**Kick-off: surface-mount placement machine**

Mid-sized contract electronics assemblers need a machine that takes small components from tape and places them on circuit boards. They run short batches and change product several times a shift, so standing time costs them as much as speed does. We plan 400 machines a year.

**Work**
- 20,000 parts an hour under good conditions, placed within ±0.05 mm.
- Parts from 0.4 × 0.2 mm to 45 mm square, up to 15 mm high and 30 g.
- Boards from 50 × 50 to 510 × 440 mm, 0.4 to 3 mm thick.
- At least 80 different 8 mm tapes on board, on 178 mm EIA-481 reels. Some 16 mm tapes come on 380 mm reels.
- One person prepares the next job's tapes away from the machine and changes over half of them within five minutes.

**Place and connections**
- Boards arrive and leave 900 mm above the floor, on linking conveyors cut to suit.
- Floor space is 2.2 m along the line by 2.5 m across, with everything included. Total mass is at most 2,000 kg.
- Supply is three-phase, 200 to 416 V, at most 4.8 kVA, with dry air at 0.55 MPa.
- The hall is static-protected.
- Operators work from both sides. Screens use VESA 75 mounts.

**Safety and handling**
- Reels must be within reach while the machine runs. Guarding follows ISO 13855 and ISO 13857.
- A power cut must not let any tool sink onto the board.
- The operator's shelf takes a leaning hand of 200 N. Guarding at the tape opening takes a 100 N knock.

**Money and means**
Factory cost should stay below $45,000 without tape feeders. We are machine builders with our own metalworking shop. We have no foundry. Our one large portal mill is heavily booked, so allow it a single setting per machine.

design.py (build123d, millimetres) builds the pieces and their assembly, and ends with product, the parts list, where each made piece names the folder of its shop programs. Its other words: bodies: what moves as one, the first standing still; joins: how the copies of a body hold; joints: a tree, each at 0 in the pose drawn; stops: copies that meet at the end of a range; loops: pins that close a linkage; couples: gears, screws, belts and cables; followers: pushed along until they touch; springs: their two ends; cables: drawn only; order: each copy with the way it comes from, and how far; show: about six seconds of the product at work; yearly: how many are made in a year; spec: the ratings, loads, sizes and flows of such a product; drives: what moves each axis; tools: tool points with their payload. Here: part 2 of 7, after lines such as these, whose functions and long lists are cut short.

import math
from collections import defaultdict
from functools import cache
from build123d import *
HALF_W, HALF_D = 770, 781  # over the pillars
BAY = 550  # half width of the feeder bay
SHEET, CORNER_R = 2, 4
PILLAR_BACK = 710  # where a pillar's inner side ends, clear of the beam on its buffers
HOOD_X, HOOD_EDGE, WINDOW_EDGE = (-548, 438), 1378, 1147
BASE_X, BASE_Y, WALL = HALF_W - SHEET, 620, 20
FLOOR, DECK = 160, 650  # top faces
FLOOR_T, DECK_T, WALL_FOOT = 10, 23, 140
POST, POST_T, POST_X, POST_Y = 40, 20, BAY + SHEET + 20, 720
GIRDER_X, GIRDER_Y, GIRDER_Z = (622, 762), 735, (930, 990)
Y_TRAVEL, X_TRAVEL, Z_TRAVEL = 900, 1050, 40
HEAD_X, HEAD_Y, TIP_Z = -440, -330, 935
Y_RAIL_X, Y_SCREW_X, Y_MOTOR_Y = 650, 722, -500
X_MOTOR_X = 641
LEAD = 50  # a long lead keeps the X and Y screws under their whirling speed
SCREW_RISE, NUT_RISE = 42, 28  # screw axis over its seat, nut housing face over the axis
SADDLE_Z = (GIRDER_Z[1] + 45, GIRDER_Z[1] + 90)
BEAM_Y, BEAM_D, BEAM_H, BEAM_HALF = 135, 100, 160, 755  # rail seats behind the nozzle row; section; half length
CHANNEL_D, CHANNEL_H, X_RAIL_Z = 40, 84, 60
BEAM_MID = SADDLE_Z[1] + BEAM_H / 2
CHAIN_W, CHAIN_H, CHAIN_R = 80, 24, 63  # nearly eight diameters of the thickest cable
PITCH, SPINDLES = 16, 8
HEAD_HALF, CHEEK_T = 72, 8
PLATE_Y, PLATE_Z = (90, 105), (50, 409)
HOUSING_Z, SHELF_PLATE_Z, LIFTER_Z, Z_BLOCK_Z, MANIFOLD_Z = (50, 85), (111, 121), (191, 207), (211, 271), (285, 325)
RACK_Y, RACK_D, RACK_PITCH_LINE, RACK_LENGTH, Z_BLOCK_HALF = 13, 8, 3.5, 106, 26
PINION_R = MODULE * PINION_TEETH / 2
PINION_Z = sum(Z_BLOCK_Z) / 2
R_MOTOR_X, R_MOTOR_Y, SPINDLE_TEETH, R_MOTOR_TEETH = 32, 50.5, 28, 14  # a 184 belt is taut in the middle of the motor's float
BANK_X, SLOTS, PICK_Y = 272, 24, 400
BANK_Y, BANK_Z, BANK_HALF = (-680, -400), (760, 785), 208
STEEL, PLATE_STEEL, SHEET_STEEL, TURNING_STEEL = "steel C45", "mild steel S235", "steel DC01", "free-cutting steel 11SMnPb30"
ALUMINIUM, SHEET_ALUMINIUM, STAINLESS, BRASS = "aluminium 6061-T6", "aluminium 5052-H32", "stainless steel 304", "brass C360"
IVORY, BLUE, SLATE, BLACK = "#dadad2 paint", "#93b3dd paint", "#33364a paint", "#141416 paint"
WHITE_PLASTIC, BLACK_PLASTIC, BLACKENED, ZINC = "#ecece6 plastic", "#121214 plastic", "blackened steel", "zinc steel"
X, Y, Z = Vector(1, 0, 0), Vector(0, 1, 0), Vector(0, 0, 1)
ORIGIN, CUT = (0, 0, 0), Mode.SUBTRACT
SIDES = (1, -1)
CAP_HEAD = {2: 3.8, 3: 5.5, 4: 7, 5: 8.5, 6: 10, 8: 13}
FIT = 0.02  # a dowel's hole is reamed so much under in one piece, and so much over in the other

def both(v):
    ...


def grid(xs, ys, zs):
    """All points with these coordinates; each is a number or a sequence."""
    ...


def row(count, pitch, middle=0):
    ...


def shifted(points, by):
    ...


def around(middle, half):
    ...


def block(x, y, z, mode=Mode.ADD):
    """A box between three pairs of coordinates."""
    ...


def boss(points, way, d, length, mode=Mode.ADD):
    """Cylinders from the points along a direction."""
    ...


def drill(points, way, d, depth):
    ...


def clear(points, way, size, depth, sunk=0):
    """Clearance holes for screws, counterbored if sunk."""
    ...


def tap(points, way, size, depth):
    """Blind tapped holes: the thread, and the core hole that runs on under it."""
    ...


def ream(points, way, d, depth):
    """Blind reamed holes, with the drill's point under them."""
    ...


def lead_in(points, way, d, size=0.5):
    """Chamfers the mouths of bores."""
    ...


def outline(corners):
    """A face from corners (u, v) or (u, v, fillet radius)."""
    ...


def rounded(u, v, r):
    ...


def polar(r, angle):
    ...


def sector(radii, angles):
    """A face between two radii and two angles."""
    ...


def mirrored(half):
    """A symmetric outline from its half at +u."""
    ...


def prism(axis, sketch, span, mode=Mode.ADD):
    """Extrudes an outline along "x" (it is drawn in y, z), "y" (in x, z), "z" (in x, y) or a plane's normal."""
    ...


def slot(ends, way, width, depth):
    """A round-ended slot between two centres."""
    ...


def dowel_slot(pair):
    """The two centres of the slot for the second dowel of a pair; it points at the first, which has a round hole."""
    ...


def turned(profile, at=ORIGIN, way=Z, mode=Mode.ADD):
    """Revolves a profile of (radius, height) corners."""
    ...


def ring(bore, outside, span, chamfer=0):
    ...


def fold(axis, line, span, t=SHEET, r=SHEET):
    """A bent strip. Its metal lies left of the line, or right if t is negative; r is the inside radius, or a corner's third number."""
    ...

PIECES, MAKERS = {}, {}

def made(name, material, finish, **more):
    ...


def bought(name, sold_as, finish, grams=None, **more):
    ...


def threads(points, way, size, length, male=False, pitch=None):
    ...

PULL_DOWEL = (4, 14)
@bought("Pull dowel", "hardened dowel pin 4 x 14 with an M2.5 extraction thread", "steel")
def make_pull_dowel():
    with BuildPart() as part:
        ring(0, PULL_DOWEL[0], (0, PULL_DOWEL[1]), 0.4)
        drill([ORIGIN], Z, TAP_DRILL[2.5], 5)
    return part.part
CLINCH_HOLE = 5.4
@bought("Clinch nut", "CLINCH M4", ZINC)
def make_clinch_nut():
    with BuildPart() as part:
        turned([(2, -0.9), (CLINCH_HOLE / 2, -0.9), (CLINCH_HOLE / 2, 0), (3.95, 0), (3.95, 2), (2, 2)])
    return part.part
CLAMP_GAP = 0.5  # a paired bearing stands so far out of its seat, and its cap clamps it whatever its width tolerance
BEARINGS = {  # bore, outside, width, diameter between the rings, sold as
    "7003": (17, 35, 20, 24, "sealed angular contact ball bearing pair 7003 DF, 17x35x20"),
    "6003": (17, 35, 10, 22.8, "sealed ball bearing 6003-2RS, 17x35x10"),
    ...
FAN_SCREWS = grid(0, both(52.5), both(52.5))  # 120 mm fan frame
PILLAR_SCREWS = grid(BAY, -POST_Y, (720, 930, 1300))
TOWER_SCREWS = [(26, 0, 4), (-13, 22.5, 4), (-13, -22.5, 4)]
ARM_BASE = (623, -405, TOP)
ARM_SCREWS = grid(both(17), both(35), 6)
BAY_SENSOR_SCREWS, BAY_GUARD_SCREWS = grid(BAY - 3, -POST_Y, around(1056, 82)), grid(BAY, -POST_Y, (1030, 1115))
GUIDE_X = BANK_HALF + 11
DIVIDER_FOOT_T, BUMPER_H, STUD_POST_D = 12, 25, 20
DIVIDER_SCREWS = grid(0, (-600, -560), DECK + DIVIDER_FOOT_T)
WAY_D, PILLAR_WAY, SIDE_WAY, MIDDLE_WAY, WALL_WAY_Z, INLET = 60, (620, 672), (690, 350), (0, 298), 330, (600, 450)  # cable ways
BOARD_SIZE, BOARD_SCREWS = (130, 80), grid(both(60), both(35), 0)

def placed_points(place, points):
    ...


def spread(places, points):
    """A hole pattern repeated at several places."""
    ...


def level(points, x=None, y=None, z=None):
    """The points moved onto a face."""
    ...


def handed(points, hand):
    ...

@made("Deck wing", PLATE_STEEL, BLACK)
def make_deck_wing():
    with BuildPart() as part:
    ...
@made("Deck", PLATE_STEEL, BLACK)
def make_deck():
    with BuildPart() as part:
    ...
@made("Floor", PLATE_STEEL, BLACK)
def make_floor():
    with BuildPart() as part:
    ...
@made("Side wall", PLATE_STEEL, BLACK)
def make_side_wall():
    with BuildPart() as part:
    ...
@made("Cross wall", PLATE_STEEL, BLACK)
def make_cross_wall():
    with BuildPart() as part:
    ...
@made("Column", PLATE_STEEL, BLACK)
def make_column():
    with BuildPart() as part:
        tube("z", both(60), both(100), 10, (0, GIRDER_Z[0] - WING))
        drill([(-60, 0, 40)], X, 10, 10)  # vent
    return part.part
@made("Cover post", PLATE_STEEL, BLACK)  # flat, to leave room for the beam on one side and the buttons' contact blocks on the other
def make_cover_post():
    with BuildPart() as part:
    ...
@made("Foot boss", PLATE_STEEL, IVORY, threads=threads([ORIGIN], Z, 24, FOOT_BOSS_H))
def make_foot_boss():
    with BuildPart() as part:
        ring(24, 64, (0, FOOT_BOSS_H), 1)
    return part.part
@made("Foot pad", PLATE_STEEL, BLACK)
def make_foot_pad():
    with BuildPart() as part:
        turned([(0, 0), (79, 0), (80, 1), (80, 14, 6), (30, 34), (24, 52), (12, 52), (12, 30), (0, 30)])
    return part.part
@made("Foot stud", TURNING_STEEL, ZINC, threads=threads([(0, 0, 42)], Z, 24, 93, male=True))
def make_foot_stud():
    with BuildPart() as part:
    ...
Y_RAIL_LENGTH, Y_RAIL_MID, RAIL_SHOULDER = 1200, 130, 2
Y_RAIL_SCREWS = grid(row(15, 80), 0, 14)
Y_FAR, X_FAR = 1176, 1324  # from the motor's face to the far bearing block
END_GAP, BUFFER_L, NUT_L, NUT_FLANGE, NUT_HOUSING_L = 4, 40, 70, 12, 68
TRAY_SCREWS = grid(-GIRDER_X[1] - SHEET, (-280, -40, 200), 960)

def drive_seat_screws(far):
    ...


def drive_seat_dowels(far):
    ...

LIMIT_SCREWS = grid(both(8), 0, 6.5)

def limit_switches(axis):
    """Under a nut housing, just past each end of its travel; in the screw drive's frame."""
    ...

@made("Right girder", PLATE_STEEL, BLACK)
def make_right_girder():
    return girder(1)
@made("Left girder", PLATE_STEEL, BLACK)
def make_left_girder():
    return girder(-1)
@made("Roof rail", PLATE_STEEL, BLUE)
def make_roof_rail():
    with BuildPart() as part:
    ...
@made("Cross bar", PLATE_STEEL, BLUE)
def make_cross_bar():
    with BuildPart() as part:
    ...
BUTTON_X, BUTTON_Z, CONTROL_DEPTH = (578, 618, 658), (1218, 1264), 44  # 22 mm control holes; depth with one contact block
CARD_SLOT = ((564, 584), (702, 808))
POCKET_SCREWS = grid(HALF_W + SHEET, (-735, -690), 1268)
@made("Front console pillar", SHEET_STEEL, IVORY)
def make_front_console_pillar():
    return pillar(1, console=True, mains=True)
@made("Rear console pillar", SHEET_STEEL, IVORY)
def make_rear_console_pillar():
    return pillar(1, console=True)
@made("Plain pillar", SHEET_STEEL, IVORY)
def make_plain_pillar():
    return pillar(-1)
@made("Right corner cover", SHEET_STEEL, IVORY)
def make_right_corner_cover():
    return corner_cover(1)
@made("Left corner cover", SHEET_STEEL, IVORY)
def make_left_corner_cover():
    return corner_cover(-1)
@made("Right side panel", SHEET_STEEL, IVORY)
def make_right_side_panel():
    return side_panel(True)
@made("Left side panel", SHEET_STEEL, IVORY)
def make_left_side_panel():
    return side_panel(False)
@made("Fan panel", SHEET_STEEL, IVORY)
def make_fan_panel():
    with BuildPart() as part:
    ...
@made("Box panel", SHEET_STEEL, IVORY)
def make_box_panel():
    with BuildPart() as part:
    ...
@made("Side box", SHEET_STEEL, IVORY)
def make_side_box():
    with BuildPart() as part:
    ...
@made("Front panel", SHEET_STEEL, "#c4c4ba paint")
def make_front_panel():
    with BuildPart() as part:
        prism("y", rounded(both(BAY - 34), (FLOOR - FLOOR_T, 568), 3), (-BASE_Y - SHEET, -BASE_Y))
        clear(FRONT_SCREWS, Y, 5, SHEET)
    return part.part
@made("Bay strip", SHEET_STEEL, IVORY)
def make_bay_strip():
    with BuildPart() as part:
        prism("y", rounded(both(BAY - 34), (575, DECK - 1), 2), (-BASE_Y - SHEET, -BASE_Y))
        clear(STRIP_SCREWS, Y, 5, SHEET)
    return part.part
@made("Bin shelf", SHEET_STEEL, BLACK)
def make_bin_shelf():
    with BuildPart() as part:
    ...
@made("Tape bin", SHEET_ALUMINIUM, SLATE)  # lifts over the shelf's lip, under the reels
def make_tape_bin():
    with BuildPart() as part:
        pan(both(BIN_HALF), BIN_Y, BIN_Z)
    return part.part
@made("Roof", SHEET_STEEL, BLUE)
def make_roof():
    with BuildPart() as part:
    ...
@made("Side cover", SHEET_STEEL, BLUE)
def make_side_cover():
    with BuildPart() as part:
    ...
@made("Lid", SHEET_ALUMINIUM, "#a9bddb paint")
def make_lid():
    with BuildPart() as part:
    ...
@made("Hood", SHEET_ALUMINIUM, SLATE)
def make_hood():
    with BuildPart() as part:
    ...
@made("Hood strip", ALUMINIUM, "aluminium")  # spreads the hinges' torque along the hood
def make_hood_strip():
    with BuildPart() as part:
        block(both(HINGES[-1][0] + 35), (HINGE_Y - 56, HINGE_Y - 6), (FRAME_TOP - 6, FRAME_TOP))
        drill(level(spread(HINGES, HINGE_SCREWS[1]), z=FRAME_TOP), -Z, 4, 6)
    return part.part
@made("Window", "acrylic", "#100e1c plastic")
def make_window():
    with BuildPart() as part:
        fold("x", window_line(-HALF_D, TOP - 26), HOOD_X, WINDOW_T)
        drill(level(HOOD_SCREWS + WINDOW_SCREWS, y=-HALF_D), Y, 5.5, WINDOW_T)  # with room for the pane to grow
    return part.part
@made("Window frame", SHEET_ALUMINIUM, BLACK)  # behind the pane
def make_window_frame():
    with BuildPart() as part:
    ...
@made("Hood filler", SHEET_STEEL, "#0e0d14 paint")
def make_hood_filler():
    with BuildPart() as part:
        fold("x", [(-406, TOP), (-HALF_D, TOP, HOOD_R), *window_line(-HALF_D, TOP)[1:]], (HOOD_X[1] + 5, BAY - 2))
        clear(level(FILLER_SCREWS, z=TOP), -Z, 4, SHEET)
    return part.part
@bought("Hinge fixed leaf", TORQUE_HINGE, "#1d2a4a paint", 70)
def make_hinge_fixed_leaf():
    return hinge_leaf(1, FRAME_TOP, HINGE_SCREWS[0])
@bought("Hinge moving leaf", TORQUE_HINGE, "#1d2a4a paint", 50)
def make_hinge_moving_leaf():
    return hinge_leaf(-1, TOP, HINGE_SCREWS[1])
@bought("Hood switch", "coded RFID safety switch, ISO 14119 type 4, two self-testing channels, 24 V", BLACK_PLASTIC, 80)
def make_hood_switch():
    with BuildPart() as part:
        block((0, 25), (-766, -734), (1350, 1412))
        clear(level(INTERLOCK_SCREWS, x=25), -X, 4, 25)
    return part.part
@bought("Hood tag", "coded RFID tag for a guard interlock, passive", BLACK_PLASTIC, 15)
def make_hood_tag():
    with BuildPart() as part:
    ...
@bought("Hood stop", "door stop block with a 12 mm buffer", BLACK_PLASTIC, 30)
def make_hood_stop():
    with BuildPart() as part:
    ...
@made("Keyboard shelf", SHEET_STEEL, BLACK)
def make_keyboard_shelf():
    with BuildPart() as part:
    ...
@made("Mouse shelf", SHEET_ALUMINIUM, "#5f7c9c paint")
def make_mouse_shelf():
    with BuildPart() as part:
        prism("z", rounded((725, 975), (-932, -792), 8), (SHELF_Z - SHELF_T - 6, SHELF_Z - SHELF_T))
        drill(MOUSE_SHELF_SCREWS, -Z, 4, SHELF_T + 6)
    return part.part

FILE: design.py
@bought("Keyboard", "compact USB keyboard 290 x 138, 5 V", WHITE_PLASTIC, 450)
def make_keyboard():
    with BuildPart() as part:
        prism("x", [(-69, 3), (69, 3), (69, 22, 3), (-69, 11, 3)], both(145))
        boss(grid(both(132), both(57), 0), Z, 10, 3)  # feet
        with Locations(*[(x, y, 17.5 + y * 0.08) for x in row(14, 19) for y in row(5, 19, 8)]):
            Box(16, 16, 7)
        block(both(60), (-58, -42), (11, 17))
    return part.part


@bought("Mouse", "USB mouse, 5 V", WHITE_PLASTIC, 90)
def make_mouse():
    with BuildPart() as part:
        prism("x", [(-55, 0), (55, 0), (55, 16, 8), (0, 40, 70), (-55, 24, 18)], both(31))
        prism("z", rounded(both(30), both(54), 26), (0, 40), Mode.INTERSECT)
    return part.part


@made("Pendant pocket", SHEET_STEEL, IVORY)
def make_pendant_pocket():
    with BuildPart() as part:
        x, front, back, low = HALF_W, -757, -668, 1165
        fold("z", [(x, back), (x, front), (x + 52, front), (x + 52, front + 40)], (low + 5, 1240))
        block((x, x + SHEET), (front + 5, back), (low + 5, 1283))
        fold("y", [(x, low + 20), (x, low), (x + 46, low)], (front + 5, back))
        clear(POCKET_SCREWS, -X, 4, SHEET)
    return part.part


def operator(bezel, front, size=22):
    """A control for a round panel hole: bezel at +z, threaded barrel and contact block behind."""
    turned([(0, -CONTROL_DEPTH), (size / 2 - 2, -CONTROL_DEPTH), (size / 2 - 2, -16), (size / 2, -16), (size / 2, 0), (bezel / 2, 0), (bezel / 2, front - 1), (bezel / 2 - 1, front), (0, front)])


BARREL = threads([ORIGIN], -Z, 22, 16, male=True, pitch=1)


@cache
def push_button():
    with BuildPart() as part:
        operator(29, 7)
        turned([(0, 7), (11, 7), (11, 10, 1.5), (0, 10)])
    return part.part


for colour, finish in (("White", WHITE_PLASTIC), ("Green", "#0d4a2a plastic"), ("Red", "#a01020 plastic"), ("Amber", "#d07818 plastic")):
    PIECES[f"{colour} button"] = {"bought": f"{colour.lower()} push button 22 mm, 24 V", "finish": finish, "grams": 30, "threads": BARREL}


@bought("Stop button", "emergency stop button 22 mm, 40 mm mushroom, two NC contacts", "#d8101c plastic", 60, threads=BARREL)
def make_stop_button():
    with BuildPart() as part:
        operator(28, 18)
        turned([(0, 18), (21, 18), (21, 30, 6), (0, 33)])
    return part.part


@bought("Stop plate", "emergency stop legend plate 60 mm", "#f0c818 plastic", 4)
def make_stop_plate():
    with BuildPart() as part:
        ring(22.3, 58, (0, 1.5))
    return part.part


@bought("Clamp switch", "selector switch 22 mm, 24 V", "chrome", 40, threads=BARREL)
def make_clamp_switch():
    with BuildPart() as part:
        operator(26, 6)
        prism("z", rounded(both(3), both(11), 2), (6, 20))
    return part.part


MAIN_SWITCH_NAME = "rotary main switch, three poles, 25 A, 22 mm mounting"


@bought("Main switch", MAIN_SWITCH_NAME, WHITE_PLASTIC, 160, threads=BARREL)
def make_main_switch():
    with BuildPart() as part:
        operator(30, 4)
        prism("z", rounded(both(38), both(40), 4), (0, 4))
    return part.part


@bought("Main switch knob", MAIN_SWITCH_NAME, BLACK_PLASTIC, 40)
def make_main_switch_knob():
    with BuildPart() as part:
        turned([(0, 4), (31, 4), (31, 16, 3), (0, 16)])
        prism("z", rounded(both(8), both(29), 5), (16, 34))
    return part.part


MAIN_SWITCH_DEPTH = 62


@bought("Main switch block", MAIN_SWITCH_NAME, "#3a3a3e plastic", 110)
def make_main_switch_block():
    with BuildPart() as part:
        prism("z", rounded(both(24), both(24), 3), (-MAIN_SWITCH_DEPTH, -20))
        drill([(0, 0, -20)], -Z, 18, CONTROL_DEPTH - 20)
    return part.part


@bought("Button nut", "ring nut M22x1", BLACK_PLASTIC, 3, threads=threads([ORIGIN], Z, 22, 6, pitch=1))
def make_button_nut():
    with BuildPart() as part:
        ring(22, 29, (0, 6), 0.5)
    return part.part


@cache
def snap_plug(hole, bezel):
    """A fitting that snaps into a round hole in the 2 mm covers."""
    r = hole / 2 - 0.05
    return [(r - 1, -8), (r + 0.5, -SHEET - 0.05), (r, -SHEET - 0.05), (r, 0), (bezel / 2, 0), (bezel / 2, 3, 1)]


@bought("Pilot lamp", "snap-in pilot lamp 16 mm, 24 V", BLACK_PLASTIC, 8, material="PA6")
def make_pilot_lamp():
    with BuildPart() as part:
        turned([(0, -8), *snap_plug(16.2, 20), (0, 3)])
    return part.part


@bought("Lamp plate", "self-adhesive legend plate 56 x 48", WHITE_PLASTIC, 3, material="ABS")
def make_lamp_plate():
    with BuildPart() as part:
        prism("y", rounded(both(28), both(24), 2), (-1, 0))
        drill([ORIGIN], -Y, 20.5, 1)
    return part.part


@bought("Grommet", "rubber grommet for a 26 mm hole", "black rubber", 4, material="rubber")
def make_grommet():
    with BuildPart() as part:
        turned([(9, -8), *snap_plug(26, 32), (9, 3)])
    return part.part


def bush(hole, wall, thick):
    r = hole / 2 - 0.05
    with BuildPart() as part:
        turned([(r - wall, -thick - 4), (r - 0.5, -thick - 4), (r + 0.5, -thick - 0.05), (r, -thick - 0.05), (r, 0), (r + 3, 0), (r + 3, 2, 1), (r - wall, 2)])
    return part.part


@bought("Lead bush", "snap-in cable bush for a 12 mm hole", BLACK_PLASTIC, material="PA6")
def make_lead_bush():
    return bush(12, 1.5, 6)


@bought("Deck bush", "snap-in cable bush 60 x 23", BLACK_PLASTIC, material="PA6")
def make_deck_bush():
    return bush(WAY_D, 1.5, DECK_T)


@bought("Wall bush", "snap-in cable bush 60 x 20", BLACK_PLASTIC, material="PA6")
def make_wall_bush():
    return bush(WAY_D, 1.5, WALL)


@bought("Card reader", "snap-in USB card reader, 5 V", BLACK_PLASTIC, 60, material="ABS")
def make_card_reader():
    with BuildPart() as part:
        w, h = ((b - a) / 2 - 0.1 for a, b in CARD_SLOT)
        prism("x", mirrored([(h - 1, -24), (h + 0.5, -SHEET - 0.05), (h, -SHEET - 0.05), (h, 0), (h + 1.5, 0), (h + 1.5, 2)]), both(w))
        block(both(2), both(44), (-8, 2), CUT)
    return part.part


MONITOR = (356, 35, 278)
VESA = grid(both(37.5), 12, both(37.5))  # VESA 75
MONITOR_NAME, ARM_NAME = "15 inch LCD touch monitor, 12 V 25 W", "LCD monitor arm for 6 kg, VESA 75: swivel, knee, tilt and pan on adjustable torque hinges with end stops"


@bought("Monitor", MONITOR_NAME, "#e4e4de plastic", 2600, threads=threads(VESA, -Y, 4, 10))
def make_monitor():
    with BuildPart() as part:
        w, d, h = MONITOR
        prism("y", rounded(both(w / 2), both(h / 2), 6), (-d, 0))
        prism("y", rounded(both(150), (-78, 90), 8), (0, 12))
        block(both(160), (-d, 3 - d), both(121), CUT)
        with Locations(*[(x + dx, 0, 118) for x in (-100, 100) for dx in row(9, 8)], *[(x + dx, 12, z) for x in (-85, 85) for dx in row(5, 8) for z in (0, -55)]):
            Box(4, 4, 14, mode=CUT)  # vents
        drill(VESA, -Y, 4, 10)
    return part.part


@bought("Screen", MONITOR_NAME, "#62aee0 plastic", 500)
def make_screen():
    with BuildPart() as part:
        block(both(160), (1.5 - MONITOR[1], 3 - MONITOR[1]), both(121))
    return part.part


@bought("Video plug", MONITOR_NAME, "#1f4f8f plastic", 20)
def make_video_plug():
    with BuildPart() as part:
        block((-75, -40), (0, 14), (-118, -78))
    return part.part


KNEE_Z, KNEE_R, ARM_LINK, WRIST_R, ARM_NECK, PAN_Y, PAN_R = 94, 33, 148, 21, 40, 36, 16  # base to knee to wrist to pan pin to the monitor's back
ARM_RISE = 39  # of the link as it is set; the wrist takes it back, so that the screen stands upright
SWIVEL_RANGE, KNEE_RANGE, TILT_RANGE, PAN_RANGE = (-45, 45), (-4, 35), (-25, 15), (-30, 30)  # a lug in an arc groove ends each
HUB_H, KNEE_HALF, WRIST_HALF, PAN_HALF, PIVOT_PLAY, LUG_HALF = 30, 11, 9, 14, 0.05, 10
KNEE_AT = Pos(ARM_BASE) * Pos(0, 0, KNEE_Z) * Rot(X=-ARM_RISE)
WRIST_AT = KNEE_AT * Pos(0, -ARM_LINK, 0) * Rot(X=ARM_RISE)
MONITOR_AT = tuple((WRIST_AT * Pos(0, -ARM_NECK - PAN_Y, 0)).position)
ARM_KNOBS = [((28, 0, 0), X), ((-19, *polar(KNEE_R + 1, 100)), Vector(0, *polar(1, 100)))]  # the knee's friction and its lock


def stop_lug(radii, middle):
    return sector(radii, around(middle, LUG_HALF))


def stop_groove(radii, middle, swing):
    return sector((radii[0] - 0.3, radii[1] + 0.3), (middle + min(swing) - LUG_HALF, middle + max(swing) + LUG_HALF))


def barrel(r, half, edge, at=ORIGIN, way=X):
    turned([(0, -half), (r, -half, edge), (r, half, edge), (0, half)], at, way)


@bought("Arm base", ARM_NAME, "#e2e2dc paint", 260)
def make_arm_base():
    with BuildPart() as part:
        spigot = [(10, HUB_H), (10, HUB_H + 12), (13, HUB_H + 12), (13, HUB_H + 16), (0, HUB_H + 16)]
        turned([(0, 0), (46, 0), (46, 6, 2), (31, 6, 3), (26, HUB_H, 1), *spigot])
        prism("z", stop_lug((15, 20), 90), (HUB_H, HUB_H + 4))
        clear(ARM_SCREWS, -Z, 5, 6)
    return part.part


@bought("Arm turret", ARM_NAME, "#e2e2dc paint", 300)
def make_arm_turret():
    with BuildPart() as part:
        bore, groove, knee = 10 + PIVOT_PLAY, 13 + PIVOT_PLAY, Pos(0, KNEE_Z)
        seat = [(0, HUB_H + 16.5), (groove, HUB_H + 16.5), (groove, HUB_H + 12 - PIVOT_PLAY), (bore, HUB_H + 12 - PIVOT_PLAY), (bore, HUB_H)]
        turned([*seat, (25, HUB_H, 1), (23, HUB_H + 24, 6), (0, HUB_H + 24)])
        prism("x", mirrored([(18, HUB_H + 18), (24, KNEE_Z)]), both(KNEE_HALF))
        barrel(KNEE_R, KNEE_HALF, 3, (0, 0, KNEE_Z))
        drill([(-KNEE_HALF, 0, KNEE_Z)], X, 12 + PIVOT_PLAY, 2 * KNEE_HALF)
        prism("z", stop_groove((15, 20), 90, SWIVEL_RANGE), (HUB_H, HUB_H + 5), CUT)
        prism("x", knee * stop_groove((18, 25), 90, [-a for a in KNEE_RANGE]), (KNEE_HALF - 5, KNEE_HALF), CUT)
    return part.part


@bought("Monitor arm", ARM_NAME, "#e2e2dc paint", 560)
def make_monitor_arm():
    """The link: forked over the turret at the knee and over the wrist at its far end."""
    with BuildPart() as part:
        wrist = (0, -ARM_LINK, 0)
        sections = ((0, 25, 30), (ARM_LINK / 2, 22, 22), (ARM_LINK, 19, 19))  # along it, half width, half height
        loft([Plane.XZ.offset(s) * outline(rounded(both(w), both(h), 9)) for s, w, h in sections])
        for at, r, outer, inner, pin in ((ORIGIN, KNEE_R, ARM_KNOBS[0][0][0], KNEE_HALF, 12), (wrist, WRIST_R, 22, WRIST_HALF, 8)):
            cheek = level([at], x=-inner - PIVOT_PLAY)
            barrel(r + 1, outer, 5, at)
            drill(cheek, X, 2 * r + 4, 2 * (inner + PIVOT_PLAY))
            boss(cheek, X, pin, 2 * (inner + PIVOT_PLAY))
        prism("x", stop_lug((18, 25), 90 + ARM_RISE), (KNEE_HALF - 4, KNEE_HALF + 1))
        prism("x", Pos(-ARM_LINK, 0) * stop_lug((11, 16), ARM_RISE), (WRIST_HALF - 4, WRIST_HALF + 1))
        boss(level([wrist], x=-24), X, 8, 48)
        for s in SIDES:  # caps of the wrist's pin
            boss(level([wrist], x=22 * s), X * s, 16, 2)
    return part.part


@bought("Arm knob", ARM_NAME, BLACK_PLASTIC, 12)
def make_arm_knob():
    with BuildPart() as part:
        turned([(0, 0), (4, 0), (4, 4), (10, 4, 3), (10, 18, 6), (0, 18)])
    return part.part


@bought("Arm wrist", ARM_NAME, "#e2e2dc paint", 130)
def make_arm_wrist():
    with BuildPart() as part:
        barrel(WRIST_R, WRIST_HALF, 2)
        block(both(WRIST_HALF), (-ARM_NECK, 0), both(PAN_HALF - 3))
        barrel(PAN_R, PAN_HALF, 1, (0, -ARM_NECK, 0), Z)
        drill([(-WRIST_HALF, 0, 0)], X, 8 + PIVOT_PLAY, 2 * WRIST_HALF)
        drill([(0, -ARM_NECK, -PAN_HALF)], Z, 8 + PIVOT_PLAY, 2 * PAN_HALF)
        prism("x", stop_groove((11, 16), 0, TILT_RANGE), (WRIST_HALF - 5, WRIST_HALF), CUT)
        prism("z", Pos(0, -ARM_NECK) * stop_groove((8, 13), -90, PAN_RANGE), (PAN_HALF - 5, PAN_HALF), CUT)
    return part.part


@bought("Arm head", ARM_NAME, "#e2e2dc paint", 130)
def make_arm_head():
    with BuildPart() as part:
        face, ear = 16, (PAN_HALF + PIVOT_PLAY, PAN_HALF + 7)
        block(both(PAN_R), (face, PAN_Y - PAN_R - 0.5), both(ear[1]))
        for s in SIDES:
            prism("z", mirrored([(PAN_R, face), (PAN_R, PAN_Y + PAN_R, PAN_R)]), [s * z for z in ear])
        boss([(0, PAN_Y, -ear[1])], Z, 8, 2 * ear[1])
        prism("z", Pos(0, PAN_Y) * stop_lug((8, 13), -90), (PAN_HALF - 4, PAN_HALF + 1))
        block(both(14), (face, face + 8), (ear[1], 110))  # rail of the mast
    return part.part

@bought("Cable mast", ARM_NAME, "#e2e2dc paint", 120)
def make_cable_mast():
    with BuildPart() as part:
        prism("z", rounded(both(22), (24, 48), 4), (0, 78))
        turned([(0, 78), (12, 78), (12, 84), (20, 84), (20, 120, 6), (0, 120)], at=(0, 44, 0))
    return part.part


@bought("Monitor plate", ARM_NAME, BLACK, 200)
def make_monitor_plate():
    with BuildPart() as part:
        prism("y", rounded(both(45), both(45), 5), (12, 16))
        clear(VESA, Y, 4, 4)
    return part.part


TOWER_NAME, LENS_H, LENS_Z = "LED signal tower 50 mm on a pole, red and amber, 24 V 3 W", 76, 366


@bought("Tower pole", TOWER_NAME, "#e6e6e2 paint", 450)
def make_tower_pole():
    with BuildPart() as part:
        turned([(6, 0), (34, 0), (34, 4), (16, 4), (14, 62), (9, 62), (9, LENS_Z - 56), (14, LENS_Z - 54), (25, LENS_Z - 42), (25, LENS_Z), (0, LENS_Z), (0, 40), (6, 40)])
        clear(TOWER_SCREWS, -Z, 4, 4)
    return part.part


@cache
def tower_lens():
    with BuildPart() as part:
        ribs = [p for z in (LENS_H / 3, 2 * LENS_H / 3) for p in ((25, z - 1), (24, z), (25, z + 1))]
        turned([(0, 0), (25, 0), *ribs, (25, LENS_H - 1), (24, LENS_H), (0, LENS_H)])
    return part.part


PIECES["Amber lens"] = {"bought": TOWER_NAME, "finish": "#d9731a plastic", "grams": 50}
PIECES["Red lens"] = {"bought": TOWER_NAME, "finish": "#a0121e plastic", "grams": 50}


@bought("Fan", "axial fan 120 x 38, 24 V 6 W", BLACK_PLASTIC, 330, threads=threads(FAN_SCREWS, -X, 4, 10))
def make_fan():
    with BuildPart() as part:
        prism("x", rounded(both(60), both(60), 5), (-38, 0))
        drill([ORIGIN], -X, 115, 38)
        boss([(-2, 0, 0)], -X, 48, 36)
        with Locations(*[Rot(X=k * 360 / 7) * Pos(-17, 0, 39) * Rot(Z=35) for k in range(7)]):
            Box(1.5, 30, 32)
        block((-38, -35), both(3), both(59))
        drill(FAN_SCREWS, -X, 4, 10)
    return part.part


@bought("Fan guard", "wire finger guard for a 120 mm fan", "chrome", 45)
def make_fan_guard():
    with BuildPart() as part:
        for r in (12, 23, 34, 45, 56):
            turned([(r - 1, 1.5), (r + 1, 1.5), (r + 1, 3.5), (r - 1, 3.5)], way=X)
        with Locations(Pos(1, 0, 0) * Rot(X=45), Pos(1, 0, 0) * Rot(X=-45)):
            Box(2, 2, 148)
        boss(FAN_SCREWS, X, 10, 2)
        clear(FAN_SCREWS, X, 4, 2)
    return part.part


CURTAIN_Z = sum(z for _, _, z in BAY_SENSOR_SCREWS) / 2
CURTAIN_HALF = 74
# The head stays further from the curtain than ISO 13855 asks for the drivers' quick stop.


@bought("Bay sensor", "type 4 safety light curtain bar, 14 mm resolution, 8 ms, 24 V", WHITE_PLASTIC, 90)
def make_bay_sensor():
    with BuildPart() as part:
        block((0, 3), both(9), both(CURTAIN_HALF + 15))
        block((3, 22), both(9), both(CURTAIN_HALF))
        drill(grid(22, 0, row(15, 10)), -X, 4, 1)
        clear([(3, 0, z - CURTAIN_Z) for _, _, z in BAY_SENSOR_SCREWS], -X, 3, 3)
    return part.part


DIVIDER = (30, 30, 3)  # width, depth and wall of the channel between the carts
DIVIDER_FACE, DIVIDER_Z = -700, (DECK + DIVIDER_FOOT_T, 1130)
DIVIDER_BACK = DIVIDER_FACE + DIVIDER[1]
MIDDLE_FILLER_SCREWS = grid(0, DIVIDER_BACK, (700, 940))


@made("Bay divider", PLATE_STEEL, IVORY)
def make_bay_divider():
    with BuildPart() as part:
        w, d, wall = DIVIDER
        prism("z", mirrored([(w / 2, 0), (w / 2, d), (w / 2 - wall, d), (w / 2 - wall, wall)]), DIVIDER_Z)
        clear(level(MIDDLE_FILLER_SCREWS, y=0), Y, 4, wall)
        drill(grid(-w / 2, d / 2, row(7, 18, CURTAIN_Z)), X, 6, w)
    return part.part


@made("Divider foot", PLATE_STEEL, IVORY)
def make_divider_foot():
    with BuildPart() as part:
        prism("z", rounded(both(21), (DIVIDER_FACE - 6, -542), 4), (DECK, DECK + DIVIDER_FOOT_T))
        clear(DIVIDER_SCREWS, -Z, 6, DIVIDER_FOOT_T)
    return part.part


# Under the curtain, fillers close the front bay round the docked carts to slots of 20 or less (ISO 13857)
FILLER_Y, FILLER_Z = -696, (DECK + DIVIDER_FOOT_T + 2, BANK_Z[1] + 22, CURTAIN_Z - CURTAIN_HALF - 2)
FILLER_EDGE = [(GUIDE_X + 12, FILLER_Z[0], 3), (GUIDE_X + 12, FILLER_Z[1], 3), (196, FILLER_Z[1], 3), (196, FILLER_Z[2], 3)]  # from the middle of a bank


def bay_filler(hand):
    with BuildPart() as part:
        low, _, high = FILLER_Z
        root = BAY - 2 * SHEET - 1
        prism("y", handed([(root, low), *((BANK_X + x, z, r) for x, z, r in FILLER_EDGE), (root, high)], hand), (FILLER_Y - SHEET, FILLER_Y))
        fold("z", handed([(BAY, -POST_Y - 12), (BAY, FILLER_Y), (BAY - 20, FILLER_Y)], hand), (low, high - 20), hand * SHEET)
        clear(handed(PILLAR_SCREWS[:2], hand), -X * hand, 5, SHEET)
    return part.part


@made("Right bay filler", SHEET_STEEL, BLACK)
def make_right_bay_filler():
    return bay_filler(1)


@made("Left bay filler", SHEET_STEEL, BLACK)
def make_left_bay_filler():
    return bay_filler(-1)


@made("Middle bay filler", SHEET_STEEL, BLACK)
def make_middle_bay_filler():
    with BuildPart() as part:
        prism("y", mirrored([(BANK_X - x, z, r) for x, z, r in FILLER_EDGE]), (DIVIDER_BACK, DIVIDER_BACK + SHEET))
        clear(MIDDLE_FILLER_SCREWS, Y, 4, SHEET)
    return part.part


# At the rear the beam comes too near for a curtain: a fixed, glazed guard closes the bay from the bank screens to the window
BAY_GUARD_Y, BAY_GUARD_Z, SCREEN_T = -740, (1000, WINDOW_EDGE - 3), 5
PANE_Z = (BAY_GUARD_Z[0] + 14, BAY_GUARD_Z[1] - 14)
PANE_SCREWS = grid(row(4, 345), BAY_GUARD_Y, PANE_Z)


@made("Bay guard", SHEET_STEEL, BLACK)
def make_bay_guard():
    with BuildPart() as part:
        (low, high), edge = BAY_GUARD_Z, 2 * SHEET + 0.5
        fold("x", [(-PILLAR_BACK - 8, high), (BAY_GUARD_Y, high), (BAY_GUARD_Y, low), (BANK_Y[0], low)], both(BAY - edge))
        fold("z", [(-BAY, -PILLAR_BACK), (-BAY, BAY_GUARD_Y), (BAY, BAY_GUARD_Y), (BAY, -PILLAR_BACK)], (low + edge, high - edge))
        prism("y", rounded(both(BAY - 40), (PANE_Z[0] + 8, PANE_Z[1] - 8), 6), (BAY_GUARD_Y, BAY_GUARD_Y + SHEET), CUT)
        clear(PANE_SCREWS, Y, 4, SHEET)
        for s in SIDES:
            clear(handed(BAY_GUARD_SCREWS, s), -X * s, 5, SHEET)
    return part.part


@made("Bay pane", "acrylic", "clear")
def make_bay_pane():
    with BuildPart() as part:
        prism("y", rounded(both(BAY - 16), BAY_GUARD_Z, 6), (BAY_GUARD_Y - SCREEN_T, BAY_GUARD_Y))
        drill(PANE_SCREWS, -Y, 5.5, SCREEN_T)
    return part.part


# ================================================================ servo motors
MOTOR_PILOT, MOTOR_FLANGE, MOTOR_BOLT = {80: 70, 60: 50, 40: 30, 25: 20}, {80: 8, 60: 7, 40: 5, 25: 3.5}, {80: 6, 60: 5, 40: 4, 25: 3}
MOTOR_SCREWS = {80: grid(both(31.8), both(31.8), 0), 60: grid(both(24.7), both(24.7), 0), 40: [(16.3, 16.3, 0), (-16.3, -16.3, 0)], 25: [(9.9, 9.9, 0), (-9.9, -9.9, 0)]}
SHAFT_FLAT = 0.5
MOTORS = {  # frame, length, shaft diameter and length, grams, sold as
    "Y motor": (80, 145, 19, 35, 3300, "AC servo motor 1 kW, 200 V, 3.2 N m, 17-bit encoder"),
    "X motor": (80, 112, 19, 35, 2500, "AC servo motor 750 W, 200 V, 2.4 N m, 17-bit encoder"),
    "Z motor": (25, 62, 5, 17, 190, "AC servo motor 30 W, 48 V, 0.095 N m, with encoder"),
    "R motor": (40, 70, 5, 30, 320, "AC servo motor 50 W, 48 V, 0.16 N m, with encoder and a 5 x 30 shaft"),
    "Conveyor motor": (40, 82, 8, 25, 450, "AC servo motor 100 W, 0.32 N m, with encoder"),
    "Lift motor": (60, 120, 14, 30, 1400, "AC servo motor 200 W, 0.64 N m, with encoder and 24 V holding brake"),
}


@cache
def motor_case(name):
    frame, length, shaft, *_ = MOTORS[name]
    with BuildPart() as part:
        half, waist, flange = frame / 2, 0.26 * frame, MOTOR_FLANGE[frame]
        prism("z", rounded(both(half), both(half), 0.06 * frame), (-flange, 0))
        prism("z", mirrored([(waist, -half), (waist, 1 - half), (half - 1, -waist), (half, -waist), (half, waist), (half - 1, waist), (waist, half - 1), (waist, half)]), (-0.75 * length, -flange))
        boss([(0, 0, -length)], Z, frame - 2, 0.25 * length)  # encoder cover
        boss([ORIGIN], Z, MOTOR_PILOT[frame] - 0.04, 2.5)
        drill([(0, 0, 2.5)], -Z, shaft + 0.05, 22.5)
        clear(MOTOR_SCREWS[frame], -Z, MOTOR_BOLT[frame], flange)
        drill(level(MOTOR_SCREWS[frame], z=-flange), -Z, CAP_HEAD[MOTOR_BOLT[frame]] + 1, length)  # room for the screws
    return part.part


@cache
def motor_shaft(name):
    _, _, shaft, reach, *_ = MOTORS[name]
    with BuildPart() as part:
        turned([(0, -19.9), (shaft / 2, -19.9), (shaft / 2, reach - 0.4), (shaft / 2 - 0.4, reach), (0, reach)])
        if shaft <= 8:
            block((shaft / 2 - SHAFT_FLAT, shaft), both(shaft), (3, reach), CUT)
    return part.part


for motor, (*_, grams, sold_as) in MOTORS.items():
    PIECES[motor] = {"bought": sold_as, "finish": "#202226 paint", "grams": grams}
    PIECES[f"{motor} shaft"] = {"bought": sold_as, "finish": "steel"}

# ================================================================ linear guides
X_RAIL_LENGTH = 1240
X_RAIL_SCREWS = grid(row(21, 60), 0, 9.5)
Y_RAIL_HOLE, X_RAIL_HOLE = (9, 14), (6, 9.5)  # bore and counterbore of profile rails size 30 and size 20, as sold
Y_BLOCK_SCREWS, X_BLOCK_SCREWS = grid(both(20), both(20), 45), grid(both(18), both(16), 30)
Y_BLOCKS, X_BLOCKS = (55, 210), both(42)
Y_GUIDE, X_GUIDE = "linear guide size 30, 1200 long, two sealed blocks", "linear guide size 20, 1240 long, two sealed blocks"


def rail_section(w, h, play=0):
    r = w / 2 + play
    return mirrored([(r, 0), (r, 0.3 * h + play), (r - 0.14 * w, 0.42 * h + play), (r - 0.14 * w, 0.62 * h - play), (r, 0.76 * h - play), (r, h + play)])


def guide_rail(w, h, length, screws, bore, counterbore):
    with BuildPart() as part:
        prism("x", rail_section(w, h), both(length / 2))
        drill(screws, -Z, bore, h)
        drill(screws, Z, counterbore, h)
    return part.part


def guide_block(w, h, size, screws, thread, depth):
    with BuildPart() as part:
        length, width, (low, high) = size
        block(both(0.37 * length), both(width / 2), (low, high))
        block(both(length / 2), both(width / 2 - 1), (low, high - 1))  # end caps with wipers
        prism("x", rail_section(w, h, 0.03), both(length / 2), CUT)
        drill(screws, -Z, thread, depth)
    return part.part


@bought("Y rail", Y_GUIDE, "steel", 5700)
def make_y_rail():
    return guide_rail(28, 26, Y_RAIL_LENGTH, Y_RAIL_SCREWS, *Y_RAIL_HOLE)


@bought("Y block", Y_GUIDE, "steel", 900, threads=threads(Y_BLOCK_SCREWS, -Z, 8, 13))
def make_y_block():
    return guide_block(28, 26, (98, 60, (7, 45)), Y_BLOCK_SCREWS, 8, 13)


@bought("X rail", X_GUIDE, "steel", 2850)
def make_x_rail():
    return guide_rail(20, 18, X_RAIL_LENGTH, X_RAIL_SCREWS, *X_RAIL_HOLE)


@bought("X block", X_GUIDE, "steel", 280, threads=threads(X_BLOCK_SCREWS, -Z, 5, 9))
def make_x_block():
    return guide_block(20, 18, (74, 44, (4, 30)), X_BLOCK_SCREWS, 5, 9)


# ================================================================ screw drive, shared by X and Y
# Its frame: x along the screw from the motor's face, z away from the seat.
BRACKET_SCREWS, BLOCK_SCREWS = grid((26, 46), both(31), -28), grid(13, both(31), -10)
SEAT_DOWEL, BRACKET_DOWELS, BLOCK_DOWELS = (8, 20), grid(36, both(12), -SCREW_RISE), grid(13, both(12), -SCREW_RISE)  # they line the three up, and take a buffer's blow
BLOCK_X, BLOCK_T, CAP_T = 80, 26, 6
CAP_SCREWS = grid(0, both(17.5), both(17.5))
NUT_SCREWS = grid(0, both(24.2), both(14))  # from the nut's flange
NUT_HOUSING_SCREWS = grid((-42, -60), both(28), NUT_RISE)
Y_NUT, X_NUT = 170, -103  # the flange's seat, from the nozzle row
ALONG_X = Rot(Y=90)  # turns a piece's z along x


@made("Motor bracket", ALUMINIUM, "black anodised aluminium")
def make_motor_bracket():
    with BuildPart() as part:
        prism("y", [(0, -SCREW_RISE), (56, -SCREW_RISE), (56, -28), (14, -28), (14, SCREW_RISE), (0, SCREW_RISE)], both(40))
        drill([ORIGIN], X, MOTOR_PILOT[80], 4)
        lead_in([ORIGIN], X, MOTOR_PILOT[80])
        drill([ORIGIN], X, 50, 14)
        holes = placed_points(ALONG_X, MOTOR_SCREWS[80])
        tap([p for p in holes if p[2] < 0], X, 6, 14)
        drill([p for p in holes if p[2] > 0], X, 6, 14)
        clear(BRACKET_SCREWS, -Z, 8, 14)
        drill(BRACKET_DOWELS, Z, SEAT_DOWEL[0] + FIT, 14)
    return part.part


@made("Bearing block", ALUMINIUM, "black anodised aluminium")
def make_bearing_block():
    with BuildPart() as part:
        prism("x", mirrored([(40, -SCREW_RISE), (40, -10), (23, -10), (23, 25, 2)]), (CLAMP_GAP, BLOCK_T))
        drill([ORIGIN], X, 35, 20)
        lead_in([(CLAMP_GAP, 0, 0)], X, 35)
        drill([ORIGIN], X, 30, BLOCK_T)
        tap(level(CAP_SCREWS, x=CLAMP_GAP), X, 4, 10)
        clear(BLOCK_SCREWS, -Z, 8, 32)
        ream(BLOCK_DOWELS, Z, SEAT_DOWEL[0] + FIT, SEAT_DOWEL[1] / 2 + 2)
    return part.part


@made("Bearing cap", PLATE_STEEL, BLACKENED)
def make_bearing_cap():
    with BuildPart() as part:
        prism("x", rounded(both(23), both(23), 4), (-CAP_T, 0))
        drill([ORIGIN], -X, 30, CAP_T)
        clear(CAP_SCREWS, -X, 4, CAP_T)
    return part.part


@bought("Buffer", f"urethane buffer ring 29x45x{BUFFER_L}, 90 Shore A, 80 J", "#b8862a rubber", material="rubber")
def make_buffer():
    with BuildPart() as part:
        ring(29, 45, (0, BUFFER_L))
    return part.part


@made("Nut housing", ALUMINIUM, "black anodised aluminium")
def make_nut_housing():
    with BuildPart() as part:
        prism("x", [(-36, NUT_RISE), (-36, -30, 8), (36, -30, 8), (36, NUT_RISE)], (-NUT_HOUSING_L, 0))
        drill([ORIGIN], -X, 44, NUT_HOUSING_L)
        lead_in([ORIGIN], -X, 44)
        tap(NUT_SCREWS, -X, 6, 15)
        tap(NUT_HOUSING_SCREWS, -Z, 8, 16)
    return part.part


def ball_screw(far):
    with BuildPart() as part:
        seat = BLOCK_X + 20
        turned([(0, 44), (6.5, 44), (7, 44.5), (7, 66), (8.5, 67), (8.5, BLOCK_X + 2), (8.505, BLOCK_X + 2), (8.505, seat), (11.5, seat), (11.5, seat + 8), (12.5, seat + 9),
                (12.5, far - 2), (11, far), (11, far + 9), (8.505, far + 9), (8.505, far + 20), (8, far + 21), (0, far + 21)], way=X)
    return part.part


@cache
def ball_nut():
    with BuildPart() as part:
        turned([(12.53, -NUT_L), (21, -NUT_L), (21.98, 1 - NUT_L), (21.98, 0), (34, 0), (34, NUT_FLANGE), (12.53, NUT_FLANGE)], way=X)
        block((-NUT_L, NUT_FLANGE), both(35), both(25), Mode.INTERSECT)
        clear(NUT_SCREWS, X, 6, NUT_FLANGE)
    return part.part


LOCK_THREAD = threads([(67, 0, 0)], X, 17, BLOCK_X + 2 - 67, male=True, pitch=1)  # runs on under the bearing
Y_SCREW_NAME, X_SCREW_NAME = (f"ground ball screw 25 x {LEAD}, {far - 23} long, four starts, preloaded nut with wipers" for far in (Y_FAR, X_FAR))
PIECES["Y nut"] = {"bought": Y_SCREW_NAME, "finish": "steel", "grams": 750}
PIECES["X nut"] = {"bought": X_SCREW_NAME, "finish": "steel", "grams": 750}


@bought("Y screw", Y_SCREW_NAME, "steel", 3900, threads=LOCK_THREAD)
def make_y_screw():
    return ball_screw(Y_FAR)


@bought("X screw", X_SCREW_NAME, "steel", 4450, threads=LOCK_THREAD)
def make_x_screw():
    return ball_screw(X_FAR)


@bought("Lock nut", "self-locking bearing nut M17x1", BLACKENED, 35, threads=threads([ORIGIN], Z, 17, 12, pitch=1))
def make_lock_nut():
    with BuildPart() as part:
        turned([(8.5, 0), (14, 0), (14, 11), (11.5, 11), (11.5, 12), (8.5, 12)])
    return part.part


@bought("Limit switch", "flat inductive limit switch, 3 mm on any metal, normally closed, 24 V", "#d0701c plastic", 10)
def make_limit_switch():
    with BuildPart() as part:
        block(both(12), both(5), (0, 10))
        clear(level(LIMIT_SCREWS, z=10), -Z, 3, 10, sunk=10 - LIMIT_SCREWS[0][2])
    return part.part


def disc_coupling(d, length, bores):
    with BuildPart() as part:
        r, hub = d / 2, 0.42 * length
        turned([(bores[0] / 2, 0), (r, 0), (r, hub), (r - 3, hub), (r - 3, length - hub), (r, length - hub), (r, length), (bores[1] / 2, length), (bores[1] / 2, length / 2), (bores[0] / 2, length / 2)])
    return part.part


@bought("Coupling", "disc coupling 44 x 46 with clamp hubs, bores 19 and 14", "aluminium", 160)
def make_coupling():
    return disc_coupling(44, 46, (19, 14))


# ================================================================ saddles and beam
BEAM_BOLTS = grid((690, 735), (27, 78), 12 - BEAM_H / 2)  # in the beam's frame: from the middle of its face
X_DRIVE = Pos(X_MOTOR_X, CHANNEL_D - SCREW_RISE, 0) * Plane(ORIGIN, x_dir=-X, z_dir=-Y).location
CHAIN_TABS = grid(28, both(20), 0)  # from a chain's end
X_CHAIN_Y, Y_CHAIN_X, CHAIN_TRAY_Z = BEAM_D / 2, -Y_SCREW_X, 1262
MAST_X, X_CHAIN_END = -664, -52  # the X chain's ends lie so far beside the middle of beam and head, which keeps it clear of both roof rails
MAST_SCREWS = grid(MAST_X + 22, (22, 78), BEAM_H / 2 + 3)


def saddle_holes(hand):
    """Block screws, nut housing screws and beam bolts, from the rail's middle under the nozzle row."""
    blocks = spread(grid(0, Y_BLOCKS, 0), Y_BLOCK_SCREWS)
    housing = [(hand * (Y_SCREW_X - Y_RAIL_X) + y, Y_NUT + x, 45) for x, y, _ in NUT_HOUSING_SCREWS]
    return blocks, housing, [(hand * (x - Y_RAIL_X), BEAM_Y + y, 45) for x, y, _ in BEAM_BOLTS]


def saddle(hand):
    with BuildPart() as part:
        high, step = SADDLE_Z[1] - SADDLE_Z[0], GIRDER_Z[1] + SCREW_RISE + NUT_RISE - SADDLE_Z[0]
        prism("y", handed([(-30, 0), (31, 0), (31, step), (110, step), (110, high), (-30, high)], hand), (0, sum(Y_BLOCKS)))
        blocks, housing, beam = saddle_holes(hand)
        clear(blocks, -Z, 8, high, sunk=30)
        clear(housing, -Z, 8, high - step, sunk=12)
        drill(beam, -Z, 8, high - step)
    return part.part


@made("Right saddle", ALUMINIUM, "black anodised aluminium")
def make_right_saddle():
    return saddle(1)

@made("Left saddle", ALUMINIUM, "black anodised aluminium")
def make_left_saddle():
    return saddle(-1)


BEAM_STOCK, DRIVE_SEAT = 1, both(CHANNEL_H / 2 - 1)  # the extrusion is so much full on rail seats, channel floor and underside
BEAM_SECTION = [(-BEAM_STOCK, -BEAM_H / 2 - BEAM_STOCK, 1), (BEAM_D, -BEAM_H / 2 - BEAM_STOCK, 4), (BEAM_D, BEAM_H / 2, 4), (-BEAM_STOCK, BEAM_H / 2, 1), (-BEAM_STOCK, CHANNEL_H / 2, 1),
                (CHANNEL_D - BEAM_STOCK, CHANNEL_H / 2, 1), (CHANNEL_D - BEAM_STOCK, -CHANNEL_H / 2, 1), (-BEAM_STOCK, -CHANNEL_H / 2, 1)]
BEAM_CHAMBERS = [rounded(y, (s * z[0], s * z[1]), 3) for s in SIDES for y, z in (((13, 42), (52, 68)), ((54, 92), (52, 68)), ((54, 92), (4, 44)))]


@made("Beam", ALUMINIUM, "#24262a paint")
def make_beam():
    with BuildPart() as part:
        prism("x", BEAM_SECTION, both(BEAM_HALF))
        for chamber in BEAM_CHAMBERS:
            prism("x", chamber, both(BEAM_HALF), CUT)
        for s in SIDES:  # rail seats, each with a shoulder
            block(both(BEAM_HALF), (-BEAM_STOCK, 0), (s * (X_RAIL_Z - 10), s * BEAM_H), CUT)
        block(both(BEAM_HALF), (0, CHANNEL_D), DRIVE_SEAT, CUT)
        block(both(BEAM_HALF), (-BEAM_STOCK, BEAM_D), (-BEAM_H, -BEAM_H / 2), CUT)
        drill(placed_points(X_DRIVE, drive_seat_dowels(X_FAR)), Y, SEAT_DOWEL[0] - FIT, 14)
        drill([(x, 0, s * X_RAIL_Z) for x, _, _ in X_RAIL_SCREWS for s in SIDES], Y, 5, 13)
        drill(level(placed_points(X_DRIVE, drive_seat_screws(X_FAR)), y=CHANNEL_D), Y, 8, 14)
        tap(level(placed_points(X_DRIVE, spread(limit_switches("X"), LIMIT_SCREWS)), y=CHANNEL_D), Y, 3, 8)
        bolts = BEAM_BOLTS + handed(BEAM_BOLTS, -1)
        clear(bolts, -Z, 8, 12)
        drill(shifted(bolts, (0, 0, 10)), Z, 15, BEAM_H)  # ways for the key
        drill(level(shifted(CHAIN_TABS, (X_CHAIN_END, X_CHAIN_Y, 0)) + MAST_SCREWS, z=BEAM_H / 2), -Z, 4, 12)
    return part.part


# ================================================================ cable chains
CHAIN_TOP = 2 * CHAIN_R + CHAIN_H


def chain_bend(travel, moved):
    """Where a chain turns, from its fixed end."""
    return (travel / 2 + 80 + moved) / 2


def cable_chain(travel, moved):
    """The links as they lie with the moving end at `moved`."""
    with BuildPart() as part:
        bend, r, half = chain_bend(travel, moved), CHAIN_TOP / 2, CHAIN_W / 2
        run = [(0, 0), (bend + r, 0, r - CHAIN_H), (bend + r, CHAIN_TOP, r - CHAIN_H), (moved, CHAIN_TOP)]
        for s in SIDES:
            fold("y", run, (s * (half - 4), s * half), CHAIN_H)
        links = [Pos(x, 0, CHAIN_H / 2) for x in range(12, int(bend), 30)] + [Pos(x, 0, CHAIN_TOP - CHAIN_H / 2) for x in range(moved + 12, int(bend), 30)]
        links += [Pos(bend, 0, r) * Rot(Y=a) * Pos(0, 0, CHAIN_R) for a in (25, 68, 112, 155)]
        with Locations(*[at * Pos(0, 0, s * (CHAIN_H / 2 - 1.6)) for at in links for s in SIDES]):
            Box(16, CHAIN_W - 4, 2)
        block((0, 40), both(half), (0, 3))
        clear(CHAIN_TABS, Z, 4, 3)
    return part.part


CHAIN_NAME = f"cable chain {CHAIN_W} x {CHAIN_H}, R{CHAIN_R}, with end brackets"
CHAIN_END_T = 5


@bought("Chain end", CHAIN_NAME, ZINC, 90, threads=threads(CHAIN_TABS, -Z, 4, CHAIN_END_T))
def make_chain_end():
    with BuildPart() as part:
        block((0, 40), both(CHAIN_W / 2 + 2), (-CHAIN_END_T, 0))
        for s in SIDES:
            prism("y", rounded((0, 40), (-CHAIN_END_T - CHAIN_H + 4, -1), 0), (s * (CHAIN_W / 2 + 0.1), s * (CHAIN_W / 2 + 2)))
        drill(CHAIN_TABS, -Z, 4, CHAIN_END_T)
    return part.part


@bought("X chain", CHAIN_NAME, BLACK_PLASTIC, 620, material="PA6")
def make_x_chain():
    return cable_chain(X_TRAVEL, HEAD_X)


@bought("Y chain", CHAIN_NAME, BLACK_PLASTIC, 570, material="PA6")
def make_y_chain():
    return cable_chain(Y_TRAVEL, -HEAD_Y)


Y_CHAIN = Pos(Y_CHAIN_X, BEAM_Y + BEAM_D / 2 + CHAIN_TABS[0][0], CHAIN_TRAY_Z) * Rot(Z=-90)


@made("Chain tray", SHEET_STEEL, BLACK)
def make_chain_tray():
    with BuildPart() as part:
        x = -GIRDER_X[1] - SHEET
        fold("y", [(x, 945), (x, CHAIN_TRAY_Z), (Y_CHAIN_X + 42, CHAIN_TRAY_Z)], (-324, 230), -SHEET)
        prism("x", rounded((-260, 170), (1010, 1210), 20), (x, x + SHEET), CUT)
        clear(TRAY_SCREWS, X, 5, SHEET)
        drill(placed_points(Y_CHAIN, CHAIN_TABS), -Z, CLINCH_HOLE, SHEET)
    return part.part


MAST_TOP = CHAIN_TRAY_Z + CHAIN_TOP + CHAIN_END_T - BEAM_MID
MAST_CHAIN_SCREWS = [(Y_CHAIN_X + y, BEAM_D / 2, MAST_TOP + 3) for _, y, _ in CHAIN_TABS]


@made("Chain mast", SHEET_STEEL, BLACK)
def make_chain_mast():
    with BuildPart() as part:
        fold("y", [(Y_CHAIN_X - 41, MAST_TOP), (MAST_X, MAST_TOP), (MAST_X, BEAM_H / 2), (MAST_X + 36, BEAM_H / 2)], (10, BEAM_D - 10), 3, 3)
        clear(MAST_SCREWS + MAST_CHAIN_SCREWS, -Z, 4, 3)
    return part.part


# ================================================================ head; drawn from the middle of the nozzle tips
SPINDLE_X = row(SPINDLES, PITCH)
# A spindle's frame has its rack at +y; every other one is turned, so that the motors stand in two rows.
SPINDLE_FRAMES = [Pos(x, 0, 0) * Rot(Z=180 * (i % 2 == 0)) for i, x in enumerate(SPINDLE_X)]
Z_MOTOR_AT = Plane((-RACK_PITCH_LINE - PINION_R, Z_BLOCK_HALF, PINION_Z), x_dir=X, z_dir=-Y).location
R_MOTORS = [Plane((s * R_MOTOR_X, R_MOTOR_Y, SHELF_PLATE_Z[1]), x_dir=X, z_dir=-Z).location for s in (-1, 1)]
SCREW_Z = BEAM_MID - TIP_Z
HEAD_BLOCK_SCREWS = [(b + x, PLATE_Y[0], SCREW_Z + s * X_RAIL_Z + y) for b in X_BLOCKS for s in SIDES for x, y, _ in X_BLOCK_SCREWS]
HEAD_NUT_SCREWS = [(X_NUT - x, PLATE_Y[0], SCREW_Z + y) for x, y, _ in NUT_HOUSING_SCREWS]
CHEEK_SCREWS = {  # y and z of the screws through each cheek
    "plate": [(sum(PLATE_Y) / 2, z) for z in (70, SCREW_Z, 317)],
    "housing": [(-13, 67), (22, 67)],
    "shelf": [(-10, 116), (65, 116)],
    "block": [(0, 221), (0, 261)],
    "manifold": [(-40, 291), (-40, 319)],
}
CHEEK_DOWELS = {"plate": [(sum(PLATE_Y) / 2, z) for z in (100, 285)], "housing": [(-13, 56), (22, 78)], "block": [(-14, 217), (14, 265)]}
SIDE_DOWEL_SEAT = (PULL_DOWEL[0] + FIT, PULL_DOWEL[1] - CHEEK_T + 1.5)  # width and depth
HEAD_FRONT, MANIFOLD_Y, GALLERY_Z = -20, (-50, -30), sum(MANIFOLD_Z) / 2
MARK_CAMERA_SCREWS, GUARD_SCREWS = grid(both(21), HEAD_FRONT, 67), grid(both(48), HEAD_FRONT, 116)
VALVE_SCREWS = grid(0, 0, both(15))
HEAD_BOARD = Plane((0, PLATE_Y[0], 358), x_dir=X, z_dir=-Y).location
CHAIN_PLATE_SCREWS, CHAIN_PLATE_Z = grid(around(X_CHAIN_END + 28, 18), sum(PLATE_Y) / 2, PLATE_Z[1]), SCREW_Z + BEAM_H / 2 + CHAIN_TOP + CHAIN_END_T
HEAD_CHAIN_SCREWS = shifted(CHAIN_TABS, (X_CHAIN_END, BEAM_Y + X_CHAIN_Y, CHAIN_PLATE_Z))


def side_dowels(key, side):
    return [(side * HEAD_HALF, y, z) for y, z in CHEEK_DOWELS[key]]


def side_taps(key, size=4, depth=8):
    """The holes for the cheeks' screws, and a hole and a slot for each pair of their dowels."""
    for s in SIDES:
        tap([(s * HEAD_HALF, y, z) for y, z in CHEEK_SCREWS[key]], -X * s, size, depth)
        if key in CHEEK_DOWELS:
            pair = side_dowels(key, s)
            drill(pair[:1], -X * s, *SIDE_DOWEL_SEAT)
            slot(dowel_slot(pair), -X * s, *SIDE_DOWEL_SEAT)


def on_spindles(points):
    return [p for frame in SPINDLE_FRAMES for p in placed_points(frame, points)]


@made("Head plate", ALUMINIUM, "black anodised aluminium")
def make_head_plate():
    with BuildPart() as part:
        thick = PLATE_Y[1] - PLATE_Y[0]
        block(both(HEAD_HALF), PLATE_Y, PLATE_Z)
        prism("y", rounded(both(45), (70, 125), 10), PLATE_Y, CUT)
        clear(HEAD_BLOCK_SCREWS, Y, 5, thick, sunk=6)
        clear(HEAD_NUT_SCREWS, Y, 8, thick, sunk=8.5)
        tap(placed_points(HEAD_BOARD, BOARD_SCREWS), Y, 3, 8)
        tap(CHAIN_PLATE_SCREWS, -Z, 4, 10)
        side_taps("plate", 4, 10)
    return part.part


@made("Chain plate", SHEET_ALUMINIUM, "aluminium")
def make_chain_plate():
    with BuildPart() as part:
        riser = PLATE_Y[1] + 15
        fold("x", [(PLATE_Y[0], PLATE_Z[1]), (riser, PLATE_Z[1]), (riser, CHAIN_PLATE_Z), (BEAM_Y + X_CHAIN_Y + 30, CHAIN_PLATE_Z)], (X_CHAIN_END, X_CHAIN_END + 56), 3, 4)
        clear(CHAIN_PLATE_SCREWS + HEAD_CHAIN_SCREWS, Z, 4, 3)
    return part.part


@made("Cheek", ALUMINIUM, "black anodised aluminium")
def make_cheek():
    with BuildPart() as part:
        low, high, face = PLATE_Z[0], MANIFOLD_Z[1] + 2, (0, CHEEK_T)
        prism("x", [(PLATE_Y[1], low, 2), (PLATE_Y[1], high, 2), (-54, high, 4), (-54, 282, 4), (-22, 255, 10), (-22, low, 2)], face)
        prism("x", rounded((5, 76), (136, 200), 10), face, CUT)
        prism("x", rounded((25, 76), (220, 305), 10), face, CUT)
        drill([(0, sum(MANIFOLD_Y) / 2, GALLERY_Z)], X, 15, CHEEK_T)
        clear([(0, y, z) for spots in CHEEK_SCREWS.values() for y, z in spots], X, 4, CHEEK_T)
        drill([(0, y, z) for spots in CHEEK_DOWELS.values() for y, z in spots], X, PULL_DOWEL[0] - FIT, CHEEK_T)
    return part.part


BEARING_LIP, SPINDLE_SEAT = 1.5, 15.02  # the outer rings slide in, and retaining compound holds them
SLEEVE_H = HOUSING_Z[1] - HOUSING_Z[0] - BEARING_LIP - 2 * BEARINGS["6700"][2]


@made("Bearing sleeve", ALUMINIUM, "aluminium")
def make_bearing_sleeve():
    with BuildPart() as part:
        ring(13, 14.8, (0, SLEEVE_H))
    return part.part


INNER_SLEEVE_BORE = 10.1


@made("Inner sleeve", ALUMINIUM, "aluminium")  # carries the pulley's press past the balls; paired 0.01 shorter than the outer sleeve, which is the preload
def make_inner_sleeve():
    with BuildPart() as part:
        ring(INNER_SLEEVE_BORE, 12, (0, SLEEVE_H))
    return part.part


@made("Spindle housing", ALUMINIUM, "black anodised aluminium")
def make_spindle_housing():
    with BuildPart() as part:
        low, high = HOUSING_Z
        block(both(HEAD_HALF), (HEAD_FRONT, 30), HOUSING_Z)
        drill(grid(SPINDLE_X, 0, low), Z, 13.5, high - low)
        drill(grid(SPINDLE_X, 0, high), -Z, SPINDLE_SEAT, high - low - BEARING_LIP)
        lead_in(grid(SPINDLE_X, 0, high), -Z, SPINDLE_SEAT, 0.3)
        tap(MARK_CAMERA_SCREWS, Y, 4, 8)
        side_taps("housing")
    return part.part


R_FLOAT, NUT_PLATE_T = 1.5, 4  # an R motor shifts so far each way: back to tension its two belts, sideways to even them out
